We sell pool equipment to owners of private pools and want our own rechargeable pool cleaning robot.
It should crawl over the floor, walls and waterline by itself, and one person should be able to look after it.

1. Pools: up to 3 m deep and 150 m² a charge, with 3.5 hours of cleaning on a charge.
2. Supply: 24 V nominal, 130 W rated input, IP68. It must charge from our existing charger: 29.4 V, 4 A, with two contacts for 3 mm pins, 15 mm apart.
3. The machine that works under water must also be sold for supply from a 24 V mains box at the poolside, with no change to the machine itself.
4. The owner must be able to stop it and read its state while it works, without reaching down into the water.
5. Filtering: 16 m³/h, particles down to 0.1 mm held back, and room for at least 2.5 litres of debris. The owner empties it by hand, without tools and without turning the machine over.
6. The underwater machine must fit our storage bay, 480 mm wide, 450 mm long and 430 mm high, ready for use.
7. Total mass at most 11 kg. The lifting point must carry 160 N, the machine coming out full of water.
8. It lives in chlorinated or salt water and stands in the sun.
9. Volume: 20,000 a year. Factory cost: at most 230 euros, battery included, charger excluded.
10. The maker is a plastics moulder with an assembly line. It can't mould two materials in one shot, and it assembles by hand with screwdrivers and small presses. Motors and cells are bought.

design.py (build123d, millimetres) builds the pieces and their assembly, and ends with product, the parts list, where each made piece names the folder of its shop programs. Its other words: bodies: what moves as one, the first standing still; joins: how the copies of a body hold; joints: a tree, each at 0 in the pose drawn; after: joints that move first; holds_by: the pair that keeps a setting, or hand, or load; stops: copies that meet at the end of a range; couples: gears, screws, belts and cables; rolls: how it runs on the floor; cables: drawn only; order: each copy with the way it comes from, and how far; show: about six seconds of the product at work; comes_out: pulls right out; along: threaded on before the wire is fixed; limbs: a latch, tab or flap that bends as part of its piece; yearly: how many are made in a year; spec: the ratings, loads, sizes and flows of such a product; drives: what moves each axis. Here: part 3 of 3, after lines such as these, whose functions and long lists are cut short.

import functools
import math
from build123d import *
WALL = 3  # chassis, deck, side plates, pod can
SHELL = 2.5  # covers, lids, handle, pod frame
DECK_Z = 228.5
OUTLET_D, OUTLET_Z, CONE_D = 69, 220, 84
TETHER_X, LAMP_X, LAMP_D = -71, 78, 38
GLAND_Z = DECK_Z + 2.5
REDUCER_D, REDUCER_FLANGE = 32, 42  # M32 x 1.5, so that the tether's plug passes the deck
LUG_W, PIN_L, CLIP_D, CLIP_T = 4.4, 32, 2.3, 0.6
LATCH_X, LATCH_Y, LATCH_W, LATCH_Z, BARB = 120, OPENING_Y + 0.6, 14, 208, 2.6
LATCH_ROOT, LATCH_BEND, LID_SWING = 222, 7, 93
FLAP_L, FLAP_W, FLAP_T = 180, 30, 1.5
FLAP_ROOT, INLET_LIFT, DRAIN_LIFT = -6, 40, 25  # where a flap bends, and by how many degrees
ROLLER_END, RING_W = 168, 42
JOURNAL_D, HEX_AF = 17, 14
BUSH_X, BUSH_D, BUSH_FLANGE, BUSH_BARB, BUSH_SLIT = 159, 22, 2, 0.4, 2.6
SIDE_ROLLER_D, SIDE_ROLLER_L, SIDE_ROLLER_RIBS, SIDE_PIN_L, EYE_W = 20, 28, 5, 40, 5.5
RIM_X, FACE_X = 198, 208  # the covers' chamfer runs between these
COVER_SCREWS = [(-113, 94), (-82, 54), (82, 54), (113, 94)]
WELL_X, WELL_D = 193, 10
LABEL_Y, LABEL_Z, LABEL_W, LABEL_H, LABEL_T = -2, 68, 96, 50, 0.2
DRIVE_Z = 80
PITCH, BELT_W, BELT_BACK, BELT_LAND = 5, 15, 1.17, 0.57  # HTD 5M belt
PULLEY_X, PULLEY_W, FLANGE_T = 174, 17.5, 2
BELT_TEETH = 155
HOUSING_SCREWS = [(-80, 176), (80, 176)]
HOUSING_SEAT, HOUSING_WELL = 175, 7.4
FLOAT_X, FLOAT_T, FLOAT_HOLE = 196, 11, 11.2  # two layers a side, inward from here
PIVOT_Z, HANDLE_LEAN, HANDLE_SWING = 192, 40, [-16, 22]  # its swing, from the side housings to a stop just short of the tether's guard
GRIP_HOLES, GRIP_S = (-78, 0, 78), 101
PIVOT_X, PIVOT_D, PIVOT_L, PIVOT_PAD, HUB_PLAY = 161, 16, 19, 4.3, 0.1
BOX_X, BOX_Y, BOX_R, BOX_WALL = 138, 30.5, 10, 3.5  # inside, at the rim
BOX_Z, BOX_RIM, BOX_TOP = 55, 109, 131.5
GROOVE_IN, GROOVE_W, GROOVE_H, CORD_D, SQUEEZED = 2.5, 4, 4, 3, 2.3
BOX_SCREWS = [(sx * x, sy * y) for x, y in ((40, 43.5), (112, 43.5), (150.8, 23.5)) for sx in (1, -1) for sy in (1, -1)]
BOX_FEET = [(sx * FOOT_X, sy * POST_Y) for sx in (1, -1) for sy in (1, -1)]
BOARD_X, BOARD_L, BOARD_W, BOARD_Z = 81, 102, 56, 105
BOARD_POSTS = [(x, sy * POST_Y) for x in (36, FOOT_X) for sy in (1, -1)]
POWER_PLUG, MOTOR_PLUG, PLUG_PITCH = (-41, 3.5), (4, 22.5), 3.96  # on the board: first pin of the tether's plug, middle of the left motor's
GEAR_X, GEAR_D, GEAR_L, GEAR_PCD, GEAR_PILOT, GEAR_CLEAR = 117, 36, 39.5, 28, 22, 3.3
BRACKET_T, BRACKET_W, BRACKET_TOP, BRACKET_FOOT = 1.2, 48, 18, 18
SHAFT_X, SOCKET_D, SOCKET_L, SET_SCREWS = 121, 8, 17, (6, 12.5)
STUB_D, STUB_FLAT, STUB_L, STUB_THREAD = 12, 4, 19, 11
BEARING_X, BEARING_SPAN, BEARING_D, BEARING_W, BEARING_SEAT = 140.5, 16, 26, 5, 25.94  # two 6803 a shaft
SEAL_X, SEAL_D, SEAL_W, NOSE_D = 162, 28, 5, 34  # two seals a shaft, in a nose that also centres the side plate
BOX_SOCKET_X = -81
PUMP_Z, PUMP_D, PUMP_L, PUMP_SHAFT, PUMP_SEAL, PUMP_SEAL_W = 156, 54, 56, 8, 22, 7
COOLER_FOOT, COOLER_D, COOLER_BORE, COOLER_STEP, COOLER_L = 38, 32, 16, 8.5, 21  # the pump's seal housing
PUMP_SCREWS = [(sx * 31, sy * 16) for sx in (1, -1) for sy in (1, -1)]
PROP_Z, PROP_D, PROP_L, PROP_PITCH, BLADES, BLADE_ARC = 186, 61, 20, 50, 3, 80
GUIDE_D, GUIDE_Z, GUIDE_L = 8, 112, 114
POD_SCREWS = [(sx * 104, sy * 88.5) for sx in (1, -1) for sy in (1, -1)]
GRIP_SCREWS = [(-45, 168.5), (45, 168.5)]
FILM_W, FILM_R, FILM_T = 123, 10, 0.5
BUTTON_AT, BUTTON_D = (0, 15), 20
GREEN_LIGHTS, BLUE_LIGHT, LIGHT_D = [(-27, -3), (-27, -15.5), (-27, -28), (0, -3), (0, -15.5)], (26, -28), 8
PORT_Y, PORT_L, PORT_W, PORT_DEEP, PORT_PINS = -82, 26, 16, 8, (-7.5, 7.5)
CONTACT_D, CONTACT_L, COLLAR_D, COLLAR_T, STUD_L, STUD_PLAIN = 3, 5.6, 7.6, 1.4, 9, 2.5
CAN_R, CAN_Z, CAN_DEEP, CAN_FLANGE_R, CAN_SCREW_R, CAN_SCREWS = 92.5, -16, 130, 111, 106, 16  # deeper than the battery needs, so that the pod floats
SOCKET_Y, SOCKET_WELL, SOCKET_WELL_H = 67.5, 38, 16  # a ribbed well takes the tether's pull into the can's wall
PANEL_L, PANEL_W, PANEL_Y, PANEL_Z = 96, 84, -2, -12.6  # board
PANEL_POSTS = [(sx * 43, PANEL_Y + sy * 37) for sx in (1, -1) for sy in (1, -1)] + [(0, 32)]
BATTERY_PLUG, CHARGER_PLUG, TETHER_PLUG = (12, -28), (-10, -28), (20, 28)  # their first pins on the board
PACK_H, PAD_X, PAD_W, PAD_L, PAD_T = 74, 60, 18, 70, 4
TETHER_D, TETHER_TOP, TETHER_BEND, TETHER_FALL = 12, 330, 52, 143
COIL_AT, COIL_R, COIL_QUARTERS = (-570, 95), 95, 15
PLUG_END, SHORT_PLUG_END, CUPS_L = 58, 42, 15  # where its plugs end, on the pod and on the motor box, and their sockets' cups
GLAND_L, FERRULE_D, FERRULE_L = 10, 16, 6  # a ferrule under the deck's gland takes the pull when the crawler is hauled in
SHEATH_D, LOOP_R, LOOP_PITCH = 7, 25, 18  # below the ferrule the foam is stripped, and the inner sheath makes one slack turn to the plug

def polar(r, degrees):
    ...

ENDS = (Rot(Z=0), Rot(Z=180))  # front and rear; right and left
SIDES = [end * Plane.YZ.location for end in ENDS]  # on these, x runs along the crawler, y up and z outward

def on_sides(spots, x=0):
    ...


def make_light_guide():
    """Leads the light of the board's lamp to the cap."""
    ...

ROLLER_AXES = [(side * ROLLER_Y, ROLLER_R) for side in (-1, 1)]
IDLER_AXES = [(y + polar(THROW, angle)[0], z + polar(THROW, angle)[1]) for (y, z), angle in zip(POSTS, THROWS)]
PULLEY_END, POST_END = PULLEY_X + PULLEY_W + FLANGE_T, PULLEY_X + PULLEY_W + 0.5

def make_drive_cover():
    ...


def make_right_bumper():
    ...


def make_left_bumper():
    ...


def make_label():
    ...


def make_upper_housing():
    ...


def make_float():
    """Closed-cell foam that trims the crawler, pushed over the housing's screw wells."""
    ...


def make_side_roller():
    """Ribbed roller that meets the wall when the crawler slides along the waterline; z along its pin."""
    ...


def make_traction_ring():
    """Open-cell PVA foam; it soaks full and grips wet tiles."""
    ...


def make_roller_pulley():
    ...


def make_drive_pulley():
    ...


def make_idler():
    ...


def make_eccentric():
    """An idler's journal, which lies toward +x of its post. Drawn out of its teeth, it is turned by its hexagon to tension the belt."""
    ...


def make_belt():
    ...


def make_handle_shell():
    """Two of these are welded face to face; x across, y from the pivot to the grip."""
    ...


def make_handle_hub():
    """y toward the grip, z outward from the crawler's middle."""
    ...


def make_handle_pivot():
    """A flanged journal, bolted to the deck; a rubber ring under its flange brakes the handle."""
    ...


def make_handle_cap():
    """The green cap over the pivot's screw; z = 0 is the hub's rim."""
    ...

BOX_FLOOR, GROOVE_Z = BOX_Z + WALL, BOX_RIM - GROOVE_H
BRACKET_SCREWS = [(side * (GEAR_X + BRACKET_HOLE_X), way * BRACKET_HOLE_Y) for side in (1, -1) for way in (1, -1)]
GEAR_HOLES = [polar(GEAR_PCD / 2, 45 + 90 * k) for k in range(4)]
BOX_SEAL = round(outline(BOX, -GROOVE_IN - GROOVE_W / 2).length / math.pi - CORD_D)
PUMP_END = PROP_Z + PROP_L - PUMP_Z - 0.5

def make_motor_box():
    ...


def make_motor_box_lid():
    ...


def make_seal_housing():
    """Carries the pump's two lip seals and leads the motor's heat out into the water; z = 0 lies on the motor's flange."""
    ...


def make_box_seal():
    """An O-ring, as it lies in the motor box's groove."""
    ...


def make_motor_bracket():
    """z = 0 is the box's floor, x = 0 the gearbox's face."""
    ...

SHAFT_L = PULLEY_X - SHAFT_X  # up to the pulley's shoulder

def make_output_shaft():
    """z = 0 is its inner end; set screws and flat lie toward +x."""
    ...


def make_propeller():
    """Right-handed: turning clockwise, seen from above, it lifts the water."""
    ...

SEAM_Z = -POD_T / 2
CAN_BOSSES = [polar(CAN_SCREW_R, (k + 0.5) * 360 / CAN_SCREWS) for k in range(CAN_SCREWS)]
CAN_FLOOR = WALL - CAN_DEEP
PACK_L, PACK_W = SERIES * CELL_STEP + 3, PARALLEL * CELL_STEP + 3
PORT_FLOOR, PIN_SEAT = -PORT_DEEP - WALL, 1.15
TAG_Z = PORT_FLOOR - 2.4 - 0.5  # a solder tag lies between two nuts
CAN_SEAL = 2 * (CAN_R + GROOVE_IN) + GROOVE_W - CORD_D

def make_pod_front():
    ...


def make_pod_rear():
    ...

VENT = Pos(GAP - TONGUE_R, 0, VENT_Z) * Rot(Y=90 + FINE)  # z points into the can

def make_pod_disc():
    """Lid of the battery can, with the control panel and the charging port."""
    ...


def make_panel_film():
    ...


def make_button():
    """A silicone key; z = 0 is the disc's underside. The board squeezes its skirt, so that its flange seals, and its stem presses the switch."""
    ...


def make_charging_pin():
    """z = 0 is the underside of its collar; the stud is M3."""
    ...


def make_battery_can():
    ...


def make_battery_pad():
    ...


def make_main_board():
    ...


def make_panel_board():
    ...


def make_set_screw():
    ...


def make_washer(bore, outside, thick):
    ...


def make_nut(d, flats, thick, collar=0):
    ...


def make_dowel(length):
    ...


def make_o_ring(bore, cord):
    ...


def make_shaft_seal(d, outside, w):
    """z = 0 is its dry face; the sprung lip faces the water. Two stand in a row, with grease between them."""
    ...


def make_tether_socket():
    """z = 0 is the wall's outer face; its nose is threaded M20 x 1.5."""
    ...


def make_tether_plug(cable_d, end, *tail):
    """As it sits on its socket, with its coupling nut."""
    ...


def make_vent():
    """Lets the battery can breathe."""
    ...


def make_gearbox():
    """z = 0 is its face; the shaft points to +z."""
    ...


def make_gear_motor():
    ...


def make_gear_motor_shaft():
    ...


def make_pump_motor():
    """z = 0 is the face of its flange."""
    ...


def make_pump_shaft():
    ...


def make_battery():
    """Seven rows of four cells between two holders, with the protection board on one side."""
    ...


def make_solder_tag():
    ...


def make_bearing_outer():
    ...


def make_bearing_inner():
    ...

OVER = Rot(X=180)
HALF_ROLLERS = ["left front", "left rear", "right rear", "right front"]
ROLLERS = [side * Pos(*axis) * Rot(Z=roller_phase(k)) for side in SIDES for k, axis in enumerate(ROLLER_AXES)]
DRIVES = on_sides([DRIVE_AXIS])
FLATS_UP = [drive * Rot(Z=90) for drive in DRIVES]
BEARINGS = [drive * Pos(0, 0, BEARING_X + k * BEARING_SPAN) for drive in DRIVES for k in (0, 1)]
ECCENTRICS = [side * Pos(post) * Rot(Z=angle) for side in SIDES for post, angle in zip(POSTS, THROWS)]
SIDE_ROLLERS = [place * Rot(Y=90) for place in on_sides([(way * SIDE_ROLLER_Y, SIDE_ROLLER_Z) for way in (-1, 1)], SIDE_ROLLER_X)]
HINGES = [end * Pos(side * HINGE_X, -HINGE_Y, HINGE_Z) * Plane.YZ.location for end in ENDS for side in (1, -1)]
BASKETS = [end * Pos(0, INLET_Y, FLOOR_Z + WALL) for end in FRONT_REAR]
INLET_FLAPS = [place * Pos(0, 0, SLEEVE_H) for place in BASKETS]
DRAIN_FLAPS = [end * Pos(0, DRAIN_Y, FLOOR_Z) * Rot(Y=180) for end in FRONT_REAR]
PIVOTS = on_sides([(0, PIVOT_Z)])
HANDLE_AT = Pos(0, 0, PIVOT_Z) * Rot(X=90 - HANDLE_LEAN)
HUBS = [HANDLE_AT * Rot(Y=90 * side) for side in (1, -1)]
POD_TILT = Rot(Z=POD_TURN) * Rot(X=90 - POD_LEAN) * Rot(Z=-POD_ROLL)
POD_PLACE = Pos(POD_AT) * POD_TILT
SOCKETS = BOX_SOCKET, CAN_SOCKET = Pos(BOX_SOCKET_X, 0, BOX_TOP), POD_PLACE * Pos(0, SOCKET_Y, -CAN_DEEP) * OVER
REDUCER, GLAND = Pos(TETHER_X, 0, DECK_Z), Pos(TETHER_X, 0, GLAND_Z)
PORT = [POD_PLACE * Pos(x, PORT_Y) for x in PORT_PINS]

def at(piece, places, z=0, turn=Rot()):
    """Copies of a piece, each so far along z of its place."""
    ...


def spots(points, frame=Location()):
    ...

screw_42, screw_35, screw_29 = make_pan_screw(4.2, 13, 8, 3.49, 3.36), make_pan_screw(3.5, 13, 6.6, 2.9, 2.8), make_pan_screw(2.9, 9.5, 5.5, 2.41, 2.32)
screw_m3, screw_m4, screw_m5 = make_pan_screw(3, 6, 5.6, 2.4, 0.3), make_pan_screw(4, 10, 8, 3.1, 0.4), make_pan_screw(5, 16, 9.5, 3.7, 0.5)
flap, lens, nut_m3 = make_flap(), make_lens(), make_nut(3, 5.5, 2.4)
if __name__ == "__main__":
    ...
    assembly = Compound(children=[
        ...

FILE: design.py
        *at(make_traction_ring(), ROLLERS, ROLLER_END - RING_W),  # Traction ring
        *at(make_roller_pulley(), ROLLERS),  # Roller pulley
        *at(make_drive_pulley(), FLATS_UP),  # Drive pulley
        *at(make_washer(4.3, 16, 1), DRIVES, PULLEY_END),  # Pulley washer
        *at(screw_m4, DRIVES, PULLEY_END + 1),  # Pulley screw, thread lock
        *at(make_eccentric(), ECCENTRICS),  # Eccentric
        *at(make_idler(), on_sides(IDLER_AXES)),  # Idler
        *at(make_belt(), SIDES, PULLEY_X + 1.7),  # Belt
        *at(make_drive_cover(), SIDES),  # Drive cover
        *at(make_left_bumper(), SIDES),  # Left bumper
        *at(make_right_bumper(), SIDES),  # Right bumper
        *at(screw_42, on_sides(COVER_SCREWS), WELL_X),  # Cover screw
        *at(make_side_roller(), SIDE_ROLLERS),  # Side roller
        *at(make_dowel(SIDE_PIN_L), SIDE_ROLLERS, -SIDE_PIN_L / 2),  # Side roller pin
        SIDES[0] * Pos(LABEL_Y, LABEL_Z, FACE_X) * make_label(),  # Rating plate-1
        *at(make_upper_housing(), SIDES),  # Upper housing
        *at(make_float(), [side * Pos(0, 0, -layer * FLOAT_T) for side in SIDES for layer in (1, 2)], FLOAT_X),  # Float
        *at(screw_35, on_sides(HOUSING_SCREWS), HOUSING_SEAT + SHELL),  # Housing screw
        *at(make_handle_shell(), [HANDLE_AT, HANDLE_AT * Rot(Y=180)]),  # Handle shell
        *at(make_handle_hub(), HUBS),  # Handle hub
        *at(make_handle_cap(), HUBS, RIM_X),  # Handle cap
        *at(make_handle_pivot(), PIVOTS),  # Handle pivot
        *at(make_o_ring(PIVOT_D, CORD_D), PIVOTS, PIVOT_X + PIVOT_L - SQUEEZED / 2),  # Friction ring
        *at(screw_m5, PIVOTS, PIVOT_X + 3.5),  # Pivot screw
        *at(make_washer(5.3, 10, 1), PIVOTS, PIVOT_X - PIVOT_PAD, OVER),  # Pivot washer
        *at(make_nut(5, 8, 4.7, 1.5), PIVOTS, PIVOT_X - PIVOT_PAD - 1, OVER),  # Pivot nut
        make_motor_box(),  # Motor box-1
        make_motor_box_lid(),  # Motor box lid-1
        Pos(0, 0, GROOVE_Z + SQUEEZED / 2) * make_box_seal(),  # Box O-ring-1
        *at(screw_35, spots(BOX_SCREWS), BOX_RIM + BOX_WALL),  # Box screw
        *at(screw_42, spots(BOX_FEET), BOX_Z - WALL, OVER),  # Foot screw
        *at(make_motor_bracket(), [end * Pos(GEAR_X) for end in ENDS], BOX_FLOOR),  # Motor bracket
        *at(screw_35, spots(BRACKET_SCREWS), BOX_FLOOR + BRACKET_T),  # Bracket screw
        *at(make_gearbox(), DRIVES, GEAR_X),  # Gearbox
        *at(make_gear_motor(), DRIVES, GEAR_X),  # Drive motor
        *at(make_gear_motor_shaft(), FLATS_UP, GEAR_X),  # Gearbox shaft
        *at(screw_m3, [drive * Pos(*hole) for drive in DRIVES for hole in GEAR_HOLES], GEAR_X + BRACKET_T),  # Gearbox screw, thread lock
        *at(make_output_shaft(), FLATS_UP, SHAFT_X),  # Output shaft
        *at(make_set_screw(), [place * Pos(SOCKET_D, 0, z) for place in FLATS_UP for z in SET_SCREWS], SHAFT_X, Rot(Y=90)),  # Set screw, thread lock
        *at(make_bearing_outer(), BEARINGS),  # Bearing outer ring
        *at(make_bearing_inner(), BEARINGS),  # Bearing inner ring
        *at(make_shaft_seal(JOURNAL_D, SEAL_D, SEAL_W), [drive * Pos(0, 0, k * SEAL_W) for drive in DRIVES for k in (0, 1)], SEAL_X),  # Drive seal
        Pos(BOARD_X, 0, BOARD_Z) * make_main_board(),  # Main board-1
        *at(screw_29, spots(BOARD_POSTS), BOARD_Z + 1.6),  # Board screw
        Pos(0, 0, PUMP_Z) * make_pump_motor(),  # Pump motor-1
        Pos(0, 0, PUMP_Z) * make_pump_shaft(),  # Pump shaft-1
        *at(screw_35, spots(PUMP_SCREWS), PUMP_Z - 2.5, OVER),  # Pump screw
        Pos(0, 0, PUMP_Z) * make_seal_housing(),  # Seal housing-1
        Pos(0, 0, PUMP_Z + COOLER_STEP + 1) * make_o_ring(COOLER_D, 2.5),  # Housing O-ring-1
        *at(make_shaft_seal(PUMP_SHAFT, PUMP_SEAL, PUMP_SEAL_W), [Pos(0, 0, -k * PUMP_SEAL_W) for k in (2, 1)], PUMP_Z + COOLER_L),  # Pump seal
        Pos(0, 0, PROP_Z) * make_propeller(),  # Propeller-1
        Pos(0, 0, PROP_Z + PROP_L) * make_washer(3.2, 7, 0.5),  # Propeller washer-1
        Pos(0, 0, PROP_Z + PROP_L + 0.5) * screw_m3,  # Propeller screw, thread lock-1
        Pos(LAMP_X, 0, GUIDE_Z) * make_light_guide(),  # Light guide-1
        *at(make_tether_socket(), SOCKETS),  # Tether socket
        *at(make_washer(20.2, 25, 1.25), SOCKETS),  # Socket ring
        *at(make_nut(20, 26, 6), SOCKETS, -BOX_WALL, OVER),  # Gland nut
        BOX_SOCKET * make_tether_plug(SHEATH_D, SHORT_PLUG_END, (10, 38)),  # Crawler plug-1
        CAN_SOCKET * make_tether_plug(TETHER_D, PLUG_END, (11, 44), (12, 44), (12, 53)),  # Tether plug-1
        POD_PLACE * make_pod_front(),  # Pod front shell-1
        POD_PLACE * make_pod_rear(),  # Pod rear shell-1
        *at(screw_35, spots(POD_SCREWS, POD_PLACE), SEAM_Z - SHELL, OVER),  # Pod screw
        *at(screw_29, spots(GRIP_SCREWS, POD_PLACE), SEAM_Z - SHELL, OVER),  # Grip screw
        POD_PLACE * make_pod_disc(),  # Pod disc-1
        POD_PLACE * Pos(0, 0, -FILM_T) * make_panel_film(),  # Panel film-1
        *at(lens, spots(GREEN_LIGHTS, POD_PLACE), -WALL),  # Green lens
        POD_PLACE * Pos(*BLUE_LIGHT, -WALL) * lens,  # Blue lens-1
        POD_PLACE * Pos(*BUTTON_AT, -WALL) * make_button(),  # Button-1
        *at(make_charging_pin(), PORT, -PORT_DEEP),  # Charging pin
        *at(make_o_ring(3, 1.5), PORT, -PORT_DEEP - PIN_SEAT / 2),  # Pin O-ring
        *at(nut_m3, PORT, PORT_FLOOR, OVER),  # Pin nut
        *at(make_solder_tag(), PORT, TAG_Z),  # Solder tag
        *at(nut_m3, PORT, TAG_Z, OVER),  # Tag nut
        POD_PLACE * Pos(0, PANEL_Y, PANEL_Z) * make_panel_board(),  # Panel board-1
        *at(screw_29, spots(PANEL_POSTS, POD_PLACE), PANEL_Z, OVER),  # Panel screw
        POD_PLACE * make_battery_can(),  # Battery can-1
        POD_PLACE * VENT * make_vent(),  # Vent membrane-1
        POD_PLACE * Pos(0, 0, CAN_Z + SQUEEZED / 2) * make_o_ring(CAN_SEAL, CORD_D),  # Can O-ring-1
        *at(screw_35, spots(CAN_BOSSES, POD_PLACE), CAN_Z - BOX_WALL, OVER),  # Can screw
        POD_PLACE * Pos(0, 0, CAN_FLOOR) * make_battery(),  # Battery-1
        *at(make_battery_pad(), spots([(PAD_X, 0), (-PAD_X, 0)], POD_PLACE), CAN_FLOOR + PACK_H),  # Battery pad
    ])

# Finishes
BLACK, SMOKED, SLATE, CHARCOAL = "#1b1b1d plastic", "#101214 plastic", "#575b68 plastic", "#3a3b3e rubber"
PALE, GREY, WHITE, STEEL = "#b4b3b2 rubber", "#8e8e92 plastic", "#dcdcde plastic", "stainless steel"

GEAR_MOTOR = "planetary gear motor 36 mm, 24 V, 60 rpm, 3 N m, encoder"
PUMP_MOTOR = "brushless pump motor 54 mm, 24 V 75 W, 3000 rpm, 0.2 N m, with Hall encoder and driver, stainless shaft with a hard-chromed seal track"
SOCKET = "IP68 panel socket M20 x 1.5, nylon, 4 poles, 10 A, with sealing ring"
LIP_SEAL = "type AS with two lips, nbr, stainless spring, packed with grease"
MESH = "woven polyester filter mesh, 70 um, 35 % open"
X, Y, Z = [1, 0, 0], [0, 1, 0], [0, 0, 1]


def made(name, material, finish, **more):
    return {"folder": name, "material": material, "finish": finish, **more}


def bought(name, material, finish, grams=None, **more):
    return {"bought": name, "material": material, "finish": finish, **({"grams": grams} if grams else {}), **more}


def stainless(name, **more):
    return bought(name, "stainless steel 316", STEEL, **more)


def thread(male, d, pitch, start, end, x=0, y=0):
    return {"male": male, "d": d, "pitch": pitch, "from": [x, y, start], "to": [x, y, end]}


def copies(name, first, last=None):
    """Name-1 to Name-first, or Name-first to Name-last."""
    return [f"{name}-{k}" for k in (range(first, last + 1) if last else range(1, first + 1))]


def numbered(k, *names):
    return [f"{name}-{k}" for name in names]


def joined(a, b, how, count=1, each=1):
    """count copies of a, each of them on its own b, or so many on one."""
    return [[f"{a}-{k + 1}", f"{b}-{k // each + 1}", how] for k in range(count)]


def point(place, x=0, y=0, z=0):
    return [round(v, 3) for v in (place * Pos(x, y, z)).position]


def flap_limb(name, copy, place, lift):
    box = [[-FLAP_L, FLAP_ROOT, -1], [FLAP_L, FLAP_W, FLAP_T + 1]]
    return {"name": name, "of": copy, "box": box, "at": point(place, 0, FLAP_ROOT, FLAP_T / 2), "axis": point(Rot(*place.orientation), 1), "range": [0, lift]}


def latch_limb(k, way):
    box = [[way * LATCH_X - 9, -LATCH_Y - 3, LATCH_Z - 7], [way * LATCH_X + 9, 3.5 - LATCH_Y, LATCH_ROOT]]
    root = point(ENDS[k], way * LATCH_X, -LATCH_Y - 0.9, LATCH_ROOT)
    return {"name": f"{END_NAMES[k]} {SIDE_NAMES[(way < 0) != k]} latch", "of": f"Lid-{k + 1}", "box": box, "at": root, "axis": OUTWARD[1 - k], "range": [0, LATCH_BEND]}


def hinge(name, place, axis=X, **more):
    return {"name": name, "type": "hinge", "on": "frame", "moves": name, "at": point(place), "axis": axis, **more}


def put(names, way, travel=40):
    return {"put": [names] if isinstance(names, str) else names, "from": list(way), "travel": travel}


def group(name, first, *steps):
    return {"group": name, "steps": [{"put": [first]}, *steps]}


DOWNWARD, OUTWARD = [0, 0, -1], (X, [-1, 0, 0])
POD_FACE, POD_BACK = point(POD_TILT, z=1), point(POD_TILT, z=-1)
SIDE_NAMES, END_NAMES = ("left", "right"), ("front", "rear")


def unlatched(end):
    return {f"{end} {side} latch": LATCH_BEND for side in SIDE_NAMES}


def inlet_flaps(angle):
    return {f"{end} inlet flap": angle for end in END_NAMES}


def gear_motor_steps(k):
    """The shaft lines the gear motor up before its bracket is screwed down; the seals come last, over the shaft's cone."""
    n, out, back, pair = k + 1, OUTWARD[k], OUTWARD[1 - k], (2 * k + 1, 2 * k + 2)
    return [
        group(f"gear motor {n}", f"Motor bracket-{n}", put(numbered(n, "Gearbox", "Drive motor", "Gearbox shaft"), back), put(copies("Gearbox screw, thread lock", 4 * k + 1, 4 * n), out)),
        put(f"@gear motor {n}", Z, 70),
        group(f"shaft {n}", f"Output shaft-{n}", *[put(numbered(j, "Bearing outer ring", "Bearing inner ring"), way) for j, way in zip(pair, (back, out))]),
        put(f"@shaft {n}", out, 60),
        put(copies("Set screw, thread lock", *pair), Z),
        put(copies("Bracket screw", *pair), Z, 70),
        *[put(f"Drive seal-{j}", out) for j in pair],
    ]


def socket_steps(n, outside, inside):
    return [put(f"Socket ring-{n}", outside), put(f"Tether socket-{n}", outside), put(f"Gland nut-{n}", inside)]


def basket_steps(n):
    """The meshes are laid on the mould's core, and the basket is shot over them."""
    moulding = [{"put": numbered(n, "Inner filter mesh", "Outer filter mesh")}, put(f"Filter basket-{n}", DOWNWARD, 170)]
    return [{"group": f"basket {n}", "steps": [*moulding, put(f"Inlet flap-{n}", Z, 160), put(f"Filter cover-{n}", Z)]}, put(f"@basket {n}", Z, 130)]


def lid_steps(k):
    n, way = k + 1, 2 * k - 1
    return [
        group(f"lid {n}", f"Lid-{n}", put(copies("Hinge arm", 2 * k + 1, 2 * n), [0, -way, 0])),
        {"put": [f"@lid {n}"], "turn": {"at": point(HINGES[2 * k]), "axis": OUTWARD[k], "angle": 14}, "path": [[0, 0, 5], [0, -3 * way, 0], [0, 0, 70]]},
        put(f"Hinge pin-{2 * k + 1}", OUTWARD[1 - k], PIN_L + 1),
        put(f"Hinge pin-{2 * n}", OUTWARD[k], PIN_L + 1),
        put(copies("Hinge clip", 2 * k + 1, 2 * n), [0, -way, 0], 20),
    ]


def pivot_steps(k):
    n, out, back = k + 1, OUTWARD[k], OUTWARD[1 - k]
    return [*[put(f"{name}-{n}", out) for name in ("Friction ring", "Handle pivot", "Pivot screw")], put(f"Pivot washer-{n}", back, 15), put(f"Pivot nut-{n}", back, 15), put(f"Handle cap-{n}", out)]


def half_roller(n):
    out, back = OUTWARD[n > 2], OUTWARD[n < 3]
    return group(f"half roller {n}", f"Roller tube-{n}", put(f"Brush sleeve-{n}", out, 170), put(f"Traction ring-{n}", out, 45), put(f"Roller hub-{n}", out), put(f"Roller plug-{n}", back))


def plate_steps(k):
    n, out = k + 1, OUTWARD[k]
    return [group(f"plate {n}", f"Side plate-{n}", put(copies("Bush", 2 * k + 1, 2 * n), OUTWARD[1 - k])), put(f"@plate {n}", out, 50), put(copies("Plate screw", 6 * k + 1, 6 * n), out)]


def side_steps(k):
    n, out = k + 1, OUTWARD[k]
    pair = (2 * k + 1, 2 * n)
    return [
        put(copies("Idler", *pair), out),
        put(copies("Eccentric", *pair), out),
        put(f"Belt-{n}", out),
        put([*copies("Roller pulley", *pair), f"Drive pulley-{n}"], out),
        put(f"Pulley washer-{n}", out),
        put(f"Pulley screw, thread lock-{n}", out),
        put(f"Drive cover-{n}", out),
        put(numbered(n, "Left bumper", "Right bumper"), out),
        put(copies("Cover screw", 4 * k + 1, 4 * n), out),
        put(copies("Side roller", *pair), out),
        *[put(f"Side roller pin-{j}", [0, way * out[0], 0], SIDE_PIN_L + 1) for j, way in zip(pair, (1, -1))],
        group(f"housing {n}", f"Upper housing-{n}", *[put(f"Float-{j}", OUTWARD[1 - k]) for j in pair]),
        put(f"@housing {n}", out, 60),
        put(copies("Housing screw", *pair), out),
    ]


def wire(d, colour, *corners, frame=Location()):
    """A lead through corners, each of them bent at three diameters."""
    corners = [Vector(point(frame, *corner)) for corner in corners]
    ways = [(b - a).normalized() for a, b in zip(corners, corners[1:])]
    stations = [(corners[0], ways[0])]
    for corner, come, go in zip(corners[1:], ways, ways[1:]):
        reach = 3.2 * d * math.tan(math.radians(come.get_angle(go)) / 2)
        stations += [(corner - come * reach, come), (corner + go * reach, go)]
    return cable(d, f"{colour} plastic", [*stations, (corners[-1], ways[-1])])


def cable(d, finish, stations):
    return {"d": d, "finish": finish, "through": [["frame", point(Pos(tuple(spot))), point(Pos(tuple(way)))] for spot, way in stations]}


def tether():
    def arch(degrees, on=0):
        (x, z), (u, w) = polar(TETHER_BEND, degrees), polar(1, degrees + 90)
        return (TETHER_X - TETHER_BEND + x + on * u, 0, TETHER_TOP + z + on * w), (u, 0, w)

    def coil(quarter):
        (x, y), way = polar(COIL_R, -90 - 90 * quarter), polar(1, 180 - 90 * quarter)
        return (COIL_AT[0] + x, COIL_AT[1] + y, TETHER_D * (0.5 + 0.27 * quarter)), (*way, 0)

    rise = [(point(GLAND, z=z), Z) for z in (-GLAND_L - FERRULE_L, 0)]
    fall = [arch(0), arch(TETHER_FALL / 2), arch(TETHER_FALL), arch(TETHER_FALL, 200), arch(TETHER_FALL, 390), ((COIL_AT[0] + 90, 0, TETHER_D / 2), OUTWARD[1])]
    into_pod = [(point(CAN_SOCKET, z=z), POD_FACE) for z in (PLUG_END + 20, PLUG_END, 30)]
    return cable(TETHER_D, "#8b8686 rubber", [*rise, *fall, *[coil(k) for k in range(COIL_QUARTERS + 1)], *into_pod])

def service_loop():
    """The tether's stripped end. Its slack leaves the pull to the ferrule, and lets the deck be lifted to reach the plug."""
    def turn(degrees):
        (x, z), (u, w) = polar(LOOP_R, degrees), polar(1, degrees + 90)
        half = math.radians(degrees / 2)
        aside, lean = LOOP_PITCH * (1 - math.cos(half)) / 2, LOOP_PITCH * math.sin(half) / (4 * LOOP_R)
        return Vector(point(BOX_SOCKET, x - LOOP_R, aside, SHORT_PLUG_END + z)), Vector(u, lean, w).normalized()

    coil = [turn(degrees) for degrees in range(0, 361, 45)]
    start, end = coil[-1][0], Vector(point(GLAND, z=-GLAND_L - FERRULE_L))
    chord = (end - start).normalized()
    crossing = (start + end) / 2, 2 * chord.Z * chord - Vector(Z)  # between the two arcs of an S bend
    return cable(SHEATH_D, "black rubber", [(point(BOX_SOCKET, z=30), Z), *coil, crossing, (end, Z)])


def leads():
    """Inside the motor box and the pod; their loops let each lid be lifted to reach the plugs."""
    plug_x, plug_z, arch_z, cup_z = BOARD_X + POWER_PLUG[0], BOARD_Z + 10, BOX_TOP + 4, BOX_TOP - CUPS_L
    under, mouth = PANEL_Z - 4.4, 7
    for k, (colour, pin) in enumerate((("red", 0), ("black", 1), ("white", 2.5))):  # supply, return, and the signal leads drawn as one
        y, low = POWER_PLUG[1] + pin * PLUG_PITCH, DRIVE_Z + 16 - 3 * k
        yield wire(2.4, colour, (BOX_SOCKET_X + 4 * (k % 2), 4 * k - 4, cup_z), (BOX_SOCKET_X + 4 * (k % 2), 4 * k - 4, cup_z - 10), (-45, 26.5, low), (26 - 3 * k, 22 + 2 * k, low), (26 - 3 * k, 22 + 2 * k, arch_z + 3 * k), (plug_x, y, arch_z + 3 * k), (plug_x, y, plug_z))
        z, wall, riser = BOARD_Z + 3 * k, 1.8 - BOX_Y, (26 - 3 * k, -22 - 2 * k)
        yield wire(2, colour, (*polar(PUMP_D / 2, 194), z), (-52, -12, z), (-52, wall, z), (8, wall, z), (*riser, z), (*riser, arch_z + 3 * k), (plug_x, -y, arch_z + 3 * k), (plug_x, -y, plug_z))
        x, y = TETHER_PLUG[0] + pin * PLUG_PITCH, SOCKET_Y + 4 * k - 4
        yield wire(2.4, colour, (4 * (k % 2), y, CUPS_L - CAN_DEEP), (4 * (k % 2), y, -78), (-38, y, -78), (-38, y, -50), (x, y, -50), (x, y, under), (x, PANEL_Y + TETHER_PLUG[1] + mouth, under), frame=POD_PLACE)
        x, y, low, high, riser = BATTERY_PLUG[0] - k * PLUG_PITCH, -PACK_W / 2 - 19, 4 * k - 82, -46 - 4 * k, 38 - 4 * k
        yield wire(2.4, colour, (-30, -PACK_W / 2 - 7, low), (-30, y, low), (riser, y, low), (riser, y, high), (x, y, high), (x, y, under), (x, PANEL_Y + BATTERY_PLUG[1] - mouth, under), frame=POD_PLACE)
    for k, (colour, tag_x) in enumerate(zip(("red", "black"), PORT_PINS[::-1])):
        x = CHARGER_PLUG[0] - k * PLUG_PITCH
        yield wire(1.8, colour, (tag_x, PORT_Y + 11, TAG_Z - 0.9), (tag_x, PORT_Y + 14, TAG_Z - 0.9), (x, -56, under), (x, PANEL_Y + CHARGER_PLUG[1] - mouth, under), frame=POD_PLACE)
    for way in (1, -1):  # drive motors: two leads and the encoder's ribbon
        socket, wall, y = way * (GEAR_X - GEAR_L - 73.2), way * (BOX_Y - 2.4), way * MOTOR_PLUG[1]
        for k, (colour, pin) in enumerate((("red", 0), ("black", 1), ("grey", 3.5))[::way]):
            x, low, high, riser = BOARD_X + MOTOR_PLUG[0] + way * 2.5 * (2.5 - pin), DRIVE_Z + 3 - 3 * k, BOX_TOP - 6 - 2 * k, 24 + 2 * k
            yield wire(1.4, colour, (socket, way * 6, low), (socket, wall, low), (riser, wall, low), (riser, wall, high), (x, y, high), (x, y, plug_z - 3))


product = {
    "name": "Rechargeable pool cleaning robot",
    "yearly": 20000,
    "pieces": {
        "Chassis": made("chassis", "ABS", BLACK),
        "Deck": made("deck", "ASA", SLATE),
        "Outlet duct": made("outlet_duct", "ABS", BLACK),
        "Lamp cap": made("lamp_cap", "PC", WHITE),
        "Lid": made("lid", "PC", SMOKED),
        "Hinge arm": made("hinge_arm", "PC", SMOKED),
        "Drain flap": made("flap", "silicone", PALE),
        "Inlet flap": made("flap", "silicone", PALE),
        "Scraper": made("scraper", "TPE", CHARCOAL),
        "Filter basket": made("filter_basket", "PP-GF30", GREY),
        "Filter cover": made("filter_cover", "PP", GREY),
        "Side plate": made("side_plate", "ABS", BLACK),
        "Bush": made("bush", "acetal (POM)", WHITE),
        "Axle": made("axle", "stainless steel 316", STEEL),
        "Roller tube": made("roller_tube", "ABS", GREY),
        "Roller hub": made("roller_hub", "ABS", BLACK),
        "Roller plug": made("roller_plug", "ABS", GREY),
        "Brush sleeve": made("brush_sleeve", "TPE", PALE),
        "Traction ring": made("traction_ring", "foam", CHARCOAL),  # open-cell PVA, which soaks full and gives no lift
        "Roller pulley": made("roller_pulley", "acetal (POM)", WHITE),
        "Drive pulley": made("drive_pulley", "acetal (POM)", WHITE),
        "Idler": made("idler", "acetal (POM)", WHITE),
        "Eccentric": made("eccentric", "ABS", GREY),
        "Drive cover": made("drive_cover", "ASA", BLACK),
        "Left bumper": made("left_bumper", "TPU", "#1b1b1d rubber"),
        "Right bumper": made("right_bumper", "TPU", "#1b1b1d rubber"),
        "Side roller": made("side_roller", "acetal (POM)", GREY),
        "Rating plate": made("label", "PET", WHITE),
        "Upper housing": made("upper_housing", "ASA", BLACK),
        "Float": made("float", "foam", "#b3121b plastic"),  # rigid closed-cell PVC, 60 kg/m3
        "Handle shell": made("handle_shell", "ASA", SLATE),
        "Handle hub": made("handle_hub", "ASA", SLATE),
        "Handle cap": made("handle_cap", "ASA", "#a4c850 plastic"),
        "Handle pivot": made("handle_pivot", "acetal (POM)", WHITE),
        "Motor box": made("motor_box", "PC-ABS", BLACK),
        "Motor box lid": made("motor_box_lid", "PC-ABS", BLACK),
        "Motor bracket": made("motor_bracket", "galvanised steel DX51D", "zinc steel"),
        "Output shaft": made("output_shaft", "stainless steel 316", STEEL, threads=[thread(False, 4, 0.7, SHAFT_L + STUB_L, SHAFT_L + STUB_L - STUB_THREAD)]),
        "Seal housing": made("seal_housing", "aluminium 6061-T6", "dark grey anodised aluminium"),
        "Propeller": made("propeller", "PP-GF30", BLACK),
        "Light guide": made("light_guide", "acrylic", "clear"),
        "Main board": made("main_board", "FR4", "green"),
        "Pod front shell": made("pod_front", "ASA", BLACK),
        "Pod rear shell": made("pod_rear", "ASA", BLACK),
        "Pod disc": made("pod_disc", "PC-ABS V0", SLATE),  # like the can, a UV-stabilised grade
        "Panel film": made("panel_film", "PC", "#2f3d47 plastic"),
        "Green lens": made("lens", "PC", "#4fae6b plastic"),
        "Blue lens": made("lens", "PC", "#2468b4 plastic"),
        "Button": made("button", "silicone", "#b4dce0 rubber"),
        "Charging pin": made("charging_pin", "stainless steel 316", STEEL, threads=[thread(True, 3, 0.5, -STUD_L, -STUD_PLAIN)]),
        "Panel board": made("panel_board", "FR4", "green"),
        "Battery can": made("battery_can", "PC-ABS V0", SLATE),
        "Battery pad": made("battery_pad", "foam", CHARCOAL),
        "Gearbox": bought(GEAR_MOTOR, "steel and zinc", "steel", 181.7, threads=[thread(False, 3, 0.5, 0, -7, *hole) for hole in GEAR_HOLES]),
        "Drive motor": bought(GEAR_MOTOR, "zinc steel", "grey zinc steel", 227),
        "Gearbox shaft": bought(GEAR_MOTOR, "stainless steel 304", STEEL, 11),
        "Pump motor": bought(PUMP_MOTOR, "steel and copper", "grey zinc steel", 480),
        "Pump shaft": bought(PUMP_MOTOR, "stainless steel 316", STEEL, 35, threads=[thread(False, 3, 0.5, PUMP_END, PUMP_END - 10)]),
        "Battery": bought("lithium-ion battery pack 7S4P 21700, 24 V 20 Ah, with protection board and thermistor", "cells", "blue plastic", 2100),
        "Belt": bought(f"timing belt round-tooth 5 mm, 15 wide, endless, {BELT_TEETH * PITCH} long, {BELT_TEETH} teeth", "rubber", "black rubber", 39, flexible=True),
        "Bearing outer ring": stainless("BEARING 6803"),
        "Bearing inner ring": stainless("BEARING 6803"),
        "Drive seal": bought(f"rotary shaft seal 17 x 28 x 5, {LIP_SEAL}", "rubber", "black rubber", 4.6),
        "Pump seal": bought(f"rotary shaft seal 8 x 22 x 7, {LIP_SEAL}", "rubber", "black rubber", 5.1),
        "Box O-ring": bought(f"O-ring {BOX_SEAL} x 3, EPDM, 50 Shore A", "rubber EPDM", "black rubber", 6),
        "Can O-ring": bought(f"O-ring {CAN_SEAL:g} x 3, EPDM, 50 Shore A", "rubber EPDM", "black rubber", 5),
        "Friction ring": bought("ORING 16x3", "rubber EPDM", "black rubber"),
        "Housing O-ring": bought("ORING 32x2.5", "rubber EPDM", "black rubber"),
        "Pin O-ring": bought("ORING 3x1.5", "rubber EPDM", "black rubber"),
        # The meshes are drawn as solid sheets; clean, they pass 16 m3/h at 0.1 kPa
        "Inner filter mesh": bought(f"{MESH}, cut 228 x 123", "PET", WHITE, 2, flexible=True),
        "Outer filter mesh": bought(f"{MESH}, cut 228 x 62", "PET", WHITE, 1, flexible=True),
        "Strain relief": bought("cable gland M20 x 1.5 with clamp and spiral bend guard", "TPU", "#1b1b1d rubber", 22, threads=[thread(True, 20, 1.5, 0, -GLAND_L)]),
        "Gland reducer": bought("gland reducer M32 x 1.5 to M20 x 1.5 with a round flange, nylon", "PA6", SLATE, 9, threads=[thread(True, REDUCER_D, 1.5, 0, -12), thread(False, 20, 1.5, GLAND_Z - DECK_Z, -12)]),
        "Reducer nut": bought("gland locknut M32 x 1.5, nylon", "PA6", BLACK, 5, threads=[thread(False, REDUCER_D, 1.5, 0, 7)]),
        "Tether ferrule": stainless("stop ferrule 12 x 16 x 6, stainless, crimped on the cable", grams=4),
        "Crawler plug": bought("IP68 moulded-on cable plug with coupling nut for 7 mm cable, 4 poles, 10 A", "PA6", BLACK, 16, threads=[thread(False, 20, 1.5, 6, 15)]),
        "Tether socket": bought(SOCKET, "PA6", BLACK, 14, threads=[thread(True, 20, 1.5, 1, -10), thread(True, 20, 1.5, 5, 15)]),
        "Socket ring": bought(SOCKET, "rubber", "black rubber", 0.3),
        "Tether plug": bought("IP68 cable plug with coupling nut and clamp for 12 mm cable, nylon, 4 poles, 10 A", "PA6", BLACK, 24, threads=[thread(False, 20, 1.5, 6, 15)]),
        "Vent membrane": bought("pressure vent 7.6 mm, IP68, ePTFE on a self-adhesive polyester carrier", "PET", WHITE, 0.02, flexible=True),
        "Gland nut": bought("gland locknut M20 x 1.5, nylon", "PA6", BLACK, 2, threads=[thread(False, 20, 1.5, 0, 6)]),
        "Solder tag": bought("long solder lug for an M3 stud", "brass, tinned", "tinned", 0.1),
        **{f"{name} screw": stainless("TAPPING 4.2x13") for name in ("Plate", "Cover", "Foot")},
        **{f"{name} screw": stainless("TAPPING 3.5x13") for name in ("Duct", "Housing", "Box", "Bracket", "Pump", "Pod", "Can")},
        **{f"{name} screw": stainless("TAPPING 2.9x9.5") for name in ("Board", "Panel", "Grip")},
        # These four come with a locking patch on the thread, which is not drawn
        "Gearbox screw, thread lock": stainless("ISO7045 M3x6"),
        "Propeller screw, thread lock": stainless("ISO7045 M3x6"),
        "Pulley screw, thread lock": stainless("ISO7045 M4x10"),
        "Set screw, thread lock": stainless("ISO4026 M4x5"),
        "Pivot screw": stainless("ISO7045 M5x16"),
        "Propeller washer": stainless("ISO7089 M3"),
        "Pulley washer": stainless("penny washer 4.3 x 16 x 1, stainless", grams=1.5),
        "Pivot washer": stainless("ISO7089 M5"),
        "Pivot nut": stainless("ISO7040 M5"),
        **{f"{name} nut": stainless("ISO4032 M3") for name in ("Pin", "Tag")},
        "Hinge pin": stainless(f"clevis pin 3 x {PIN_L} with a groove for an E-clip, stainless", grams=1.9),
        "Hinge clip": stainless("DIN6799 2.3"),
        "Side roller pin": stainless("grooved pin ISO 8742 3 x 40, knurled by three grooves in its middle third, stainless", grams=2.2),
    },
    "bodies": {
        "frame": ["Chassis-1"],
        **{f"{side} drive": [*numbered(k + 1, "Gearbox shaft", "Output shaft", "Drive pulley", "Pulley washer", "Pulley screw, thread lock"), *copies("Bearing inner ring", 2 * k + 1, 2 * k + 2), *copies("Set screw, thread lock", 2 * k + 1, 2 * k + 2)] for k, side in enumerate(SIDE_NAMES)},
        **{f"{name} roller": numbered(k + 1, "Roller tube", "Roller hub", "Roller plug", "Brush sleeve", "Traction ring", "Roller pulley") for k, name in enumerate(HALF_ROLLERS)},
        **{f"{name} idler": [f"Idler-{k + 1}"] for k, name in enumerate(HALF_ROLLERS)},
        **{f"{name} side roller": numbered(k + 1, "Side roller", "Side roller pin") for k, name in enumerate(HALF_ROLLERS)},
        **{f"{end} axle": [f"Axle-{k + 1}"] for k, end in enumerate(END_NAMES)},
        "propeller": numbered(1, "Pump shaft", "Propeller", "Propeller washer", "Propeller screw, thread lock"),
        "handle": [*copies("Handle shell", 2), *copies("Handle hub", 2), *copies("Handle cap", 2)],
        **{f"{end} lid": [f"Lid-{k + 1}", *copies("Hinge arm", 2 * k + 1, 2 * k + 2)] for k, end in enumerate(END_NAMES)},
        **{f"{end} basket": numbered(k + 1, "Filter basket", "Filter cover", "Inner filter mesh", "Outer filter mesh", "Inlet flap") for k, end in enumerate(END_NAMES)},
    },
    "joins": [
        *joined("Lamp cap", "Deck", "glue"),
        *joined("Hinge arm", "Lid", "weld", 4, 2),
        *joined("Hinge clip", "Hinge pin", "snap", 4),
        *joined("Drain flap", "Chassis", "snap", 2, 2),  # the plugs of flaps and scrapers are pulled through their holes
        *joined("Scraper", "Chassis", "snap", 2, 2),
        *joined("Inlet flap", "Filter basket", "snap", 2),
        *joined("Filter cover", "Filter basket", "snap", 2),
        *joined("Inner filter mesh", "Filter basket", "overmould", 2),
        *joined("Outer filter mesh", "Filter basket", "overmould", 2),
        *joined("Bush", "Side plate", "snap", 4, 2),
        *joined("Left bumper", "Drive cover", "glue", 2),
        *joined("Right bumper", "Drive cover", "glue", 2),
        *joined("Roller hub", "Roller tube", "glue", 4),
        *joined("Roller plug", "Roller tube", "glue", 4),
        *joined("Brush sleeve", "Roller tube", "press", 4),  # sleeves and rings are stretched on, and drawn relaxed
        *joined("Traction ring", "Roller tube", "press", 4),
        *joined("Side roller pin", "Side roller", "press", 4),
        *joined("Rating plate", "Drive cover", "glue"),
        *joined("Float", "Upper housing", "press", 4, 2),
        ["Handle shell-2", "Handle shell-1", "weld"],
        *joined("Handle cap", "Handle hub", "snap", 2),
        *joined("Bearing outer ring", "Motor box", "press", 4, 4),
        *joined("Bearing inner ring", "Output shaft", "press", 4, 2),  # a push fit up to the shaft's collar
        *joined("Drive seal", "Motor box", "press", 4, 4),
        *joined("Pump seal", "Seal housing", "press", 2, 2),
        *joined("Vent membrane", "Pod disc", "glue"),
        *joined("Light guide", "Motor box lid", "glue"),
        *joined("Panel film", "Pod disc", "glue"),
        *joined("Green lens", "Pod disc", "glue", 5, 5),
        *joined("Blue lens", "Pod disc", "glue"),
        *joined("Battery pad", "Battery", "glue", 2, 2),
    ],
    "joints": [
        *[hinge(f"{side} drive", place * Pos(0, 0, BEARING_X)) for side, place in zip(SIDE_NAMES, DRIVES)],
        *[hinge(f"{name} roller", place * Pos(0, 0, BUSH_X)) for name, place in zip(HALF_ROLLERS, ROLLERS)],
        *[hinge(f"{name} idler", place) for name, place in zip(HALF_ROLLERS, on_sides(IDLER_AXES, PULLEY_X))],
        *[hinge(f"{name} side roller", place, Y) for name, place in zip(HALF_ROLLERS, SIDE_ROLLERS)],
        hinge("propeller", Pos(0, 0, PUMP_Z), DOWNWARD),
        hinge("handle", HANDLE_AT, range=HANDLE_SWING, holds_by=["Friction ring-1", "Handle hub-1"]),
        *[hinge(f"{end} lid", HINGES[2 * k], OUTWARD[k], range=[0, LID_SWING], after=unlatched(end)) for k, end in enumerate(END_NAMES)],
        *[hinge(f"{end} axle", Pos(0, *axis)) for end, axis in zip(END_NAMES, ROLLER_AXES)],
        *[{**hinge(f"{end} basket", place, Z), "type": "slide", "range": [0, 215], "comes_out": True, "holds_by": "hand", "after": {"handle": HANDLE_SWING[1], **unlatched(end), f"{end} lid": LID_SWING}} for end, place in zip(END_NAMES, BASKETS)],
    ],
    "stops": [
        *[{"joint": f"{end} lid", "at": LID_SWING, "between": [f"Hinge arm-{2 * k + 1}", "Deck-1"]} for k, end in enumerate(END_NAMES)],
        {"joint": "handle", "at": HANDLE_SWING[0], "between": ["Handle shell-2", "Upper housing-1"]},
        {"joint": "handle", "at": HANDLE_SWING[1], "between": ["Handle hub-1", "Deck-1"]},
    ],
    "limbs": [
        *[latch_limb(k, way) for k in (0, 1) for way in (1, -1)],
        *[flap_limb(f"{end} inlet flap", f"Inlet flap-{k + 1}", INLET_FLAPS[k], INLET_LIFT) for k, end in enumerate(END_NAMES)],
        *[flap_limb(f"{end} drain flap", f"Drain flap-{k + 1}", DRAIN_FLAPS[k], DRAIN_LIFT) for k, end in enumerate(END_NAMES)],
    ],
    "couples": [
        *[{"follows": f"{name} roller", "drive": f"{SIDE_NAMES[k // 2]} drive", "between": [f"Roller pulley-{k + 1}", f"Drive pulley-{k // 2 + 1}"], "belt": f"Belt-{k // 2 + 1}"} for k, name in enumerate(HALF_ROLLERS)],
        *[{"follows": f"{name} idler", "drive": f"{SIDE_NAMES[k // 2]} drive", "between": [f"Idler-{k + 1}", f"Drive pulley-{k // 2 + 1}"], "belt": f"Belt-{k // 2 + 1}", "crossed": True} for k, name in enumerate(HALF_ROLLERS)],
    ],
    "drives": [
        *[{"joint": f"{side} drive", "by": numbered(k + 1, "Gearbox", "Gearbox shaft"), "rated": 3, "peak": 4.5, "speed": 360} for k, side in enumerate(SIDE_NAMES)],
        {"joint": "propeller", "by": ["Pump motor-1", "Pump shaft-1"], "rated": 0.2, "peak": 0.35, "speed": 18000},
    ],
    "rolls": {"along": [0, -1, 0], "wheels": [[f"{name} roller", f"Traction ring-{k + 1}"] for k, name in enumerate(HALF_ROLLERS)], "driven_by": "left front roller"},
    # Rails. Pack: 7S4P cells in the pod, 21 to 29.4 V, 20 Ah, behind their protection board, a 10 A fuse and the panel board's output switch.
    #   24 V, 5.4 A at rated load and 7.3 A with both drives stalled: tether (2 x 1.5 mm2 and a data pair) to the main board. A shunt in its return lets the pod trip on overload.
    #   Charging: 29.4 V, 4 A, from the port through a two-way switch and a diode; the switch is open without a charger, and when the pack is too hot or too cold.
    #   3.3 V, 0.6 A: one step-down converter on each board.
    # Drive motors: a DRV8871 each, limited to 2.1 A; their Hall encoders go to the controller's timers; one six-way plug each.
    # Pump motor: 24 V, 3.1 A through a shunt, with speed demand and tachometer to its own driver; four leads.
    # Inertial chip and status lamp: on the main board. Pack thermistor: third lead of the battery's plug.
    # Stop: at the pod's button its controller opens the output switch, which cuts all three motors.
    "cables": [tether(), service_loop(), *leads()],
    "order": [
        {"put": ["Chassis-1"]},
        put([*copies("Drain flap", 2), *copies("Scraper", 2)], DOWNWARD),
        group(
            "pump",
            "Motor box lid-1",
            *[put(f"{name}-1", DOWNWARD, 70) for name in ("Housing O-ring", "Seal housing")],
            put(["Pump motor-1", "Pump shaft-1"], DOWNWARD, 110),
            put(copies("Pump screw", 4), DOWNWARD, 70),
            *[put(seal, Z, 50) for seal in copies("Pump seal", 2)],
            *[put(f"{name}-1", Z) for name in ("Propeller", "Propeller washer", "Propeller screw, thread lock", "Light guide")],
            *socket_steps(1, Z, DOWNWARD),
        ),
        group("motor unit", "Motor box-1", *gear_motor_steps(0), *gear_motor_steps(1), put("Main board-1", Z), put(copies("Board screw", 4), Z), put("Box O-ring-1", Z), put("@pump", Z), put(copies("Box screw", 12), Z)),
        put("@motor unit", Z, 110),
        *basket_steps(1),
        *basket_steps(2),
        group("handle", "Handle shell-1", put(copies("Handle hub", 2), point(Rot(X=90 - HANDLE_LEAN), z=-1)), put("Handle shell-2", point(Rot(X=90 - HANDLE_LEAN), z=-1))),
        group(
            "top",
            "Deck-1",
            put(["Outlet duct-1", "Lamp cap-1"], DOWNWARD, 130),
            put(copies("Duct screw", 4), DOWNWARD, 130),
            put("Gland reducer-1", Z),  # it comes with the tested tether, whose plug passes the deck's hole and the nut
            put("Reducer nut-1", DOWNWARD, 130),
            put("Strain relief-1", Z),
            put("Tether ferrule-1", DOWNWARD, 130),
            *lid_steps(0),
            *lid_steps(1),
            put("@handle", Z, 70),
            *pivot_steps(0),
            *pivot_steps(1),
        ),
        put("Crawler plug-1", Z),  # in service it is reached through a lid's opening
        put("@top", Z, 140),
        *plate_steps(0),
        *[half_roller(n) for n in (1, 2, 3, 4)],
        put(["@half roller 1"], OUTWARD[1], 380),
        put(["@half roller 2"], OUTWARD[1], 380),
        put(copies("Axle", 2), OUTWARD[1], 400),
        put(["@half roller 3"], OUTWARD[1], 210),
        put(["@half roller 4"], OUTWARD[1], 210),
        *plate_steps(1),
        put(copies("Foot screw", 4), DOWNWARD, 60),  # once both plates have centred the motor box
        *side_steps(0),
        *side_steps(1),
        put("Rating plate-1", X),
        group(
            "can",
            "Battery can-1",
            *socket_steps(2, POD_BACK, POD_FACE),
            put("Battery-1", POD_FACE, 100),
            put(copies("Battery pad", 2), POD_FACE),
            put("Can O-ring-1", POD_FACE),
        ),
        group(
            "pod",
            "Pod disc-1",
            {"put": ["Vent membrane-1"], "path": [point(POD_TILT, 3), point(POD_TILT, z=-40)]},
            put([*copies("Green lens", 5), "Blue lens-1", "Button-1"], POD_BACK),
            put(["Panel film-1", *copies("Pin O-ring", 2)], POD_FACE),
            put(copies("Charging pin", 2), POD_FACE),
            put(copies("Pin nut", 2), POD_BACK),
            put([*copies("Solder tag", 2), "Panel board-1"], POD_BACK),
            put([*copies("Tag nut", 2), *copies("Panel screw", 5)], POD_BACK),
            put("@can", POD_BACK),
            put(copies("Can screw", CAN_SCREWS), POD_BACK),
            put("Pod front shell-1", POD_FACE),
            put("Pod rear shell-1", POD_BACK, 130),
            put([*copies("Pod screw", 4), *copies("Grip screw", 2)], POD_BACK),
        ),
        put("@pod", Z, 60),
        put("Tether plug-1", POD_BACK),
    ],
    "show": [
        {"light": True, "seconds": 0.3},
        {"move": {"propeller": 360, **inlet_flaps(INLET_LIFT)}, "seconds": 0.4},
        {"move": {"left drive": 300, "right drive": 300, "propeller": 2160}, "seconds": 1.6, "steady": True},
        {"move": {"left drive": 0, "right drive": 0, "propeller": 3960}, "seconds": 1.6, "steady": True},
        {"move": {"handle": HANDLE_SWING[1], **inlet_flaps(0), **unlatched("front")}, "seconds": 0.6},
        {"move": {"front lid": LID_SWING}, "seconds": 0.9},
        {"move": {"front basket": 130}, "seconds": 0.9},
    ],
    # Flooded, the crawler weighs about 4 N in the water and rights itself; the pod can displace 1.3 times its mass.
    "spec": {
        "grams": 10600,
        "volts": 24,
        "watts": 130,
        "ip": 68,
        "run_hours": 3.5,
        "depth_m": 3,
        "loads": [{"on": "Handle shell-1", "newtons": 160, "way": Z, "at": point(HANDLE_AT, y=GRIP_S)}],  # lifted out full of water
        "flows": [{"of": "water", "bar": 0.05, "in": point(place, z=-1), "out": [0, 0, OUTLET_Z - 2], "open": inlet_flaps(INLET_LIFT), "bore": 10} for place in BASKETS],
    },
}
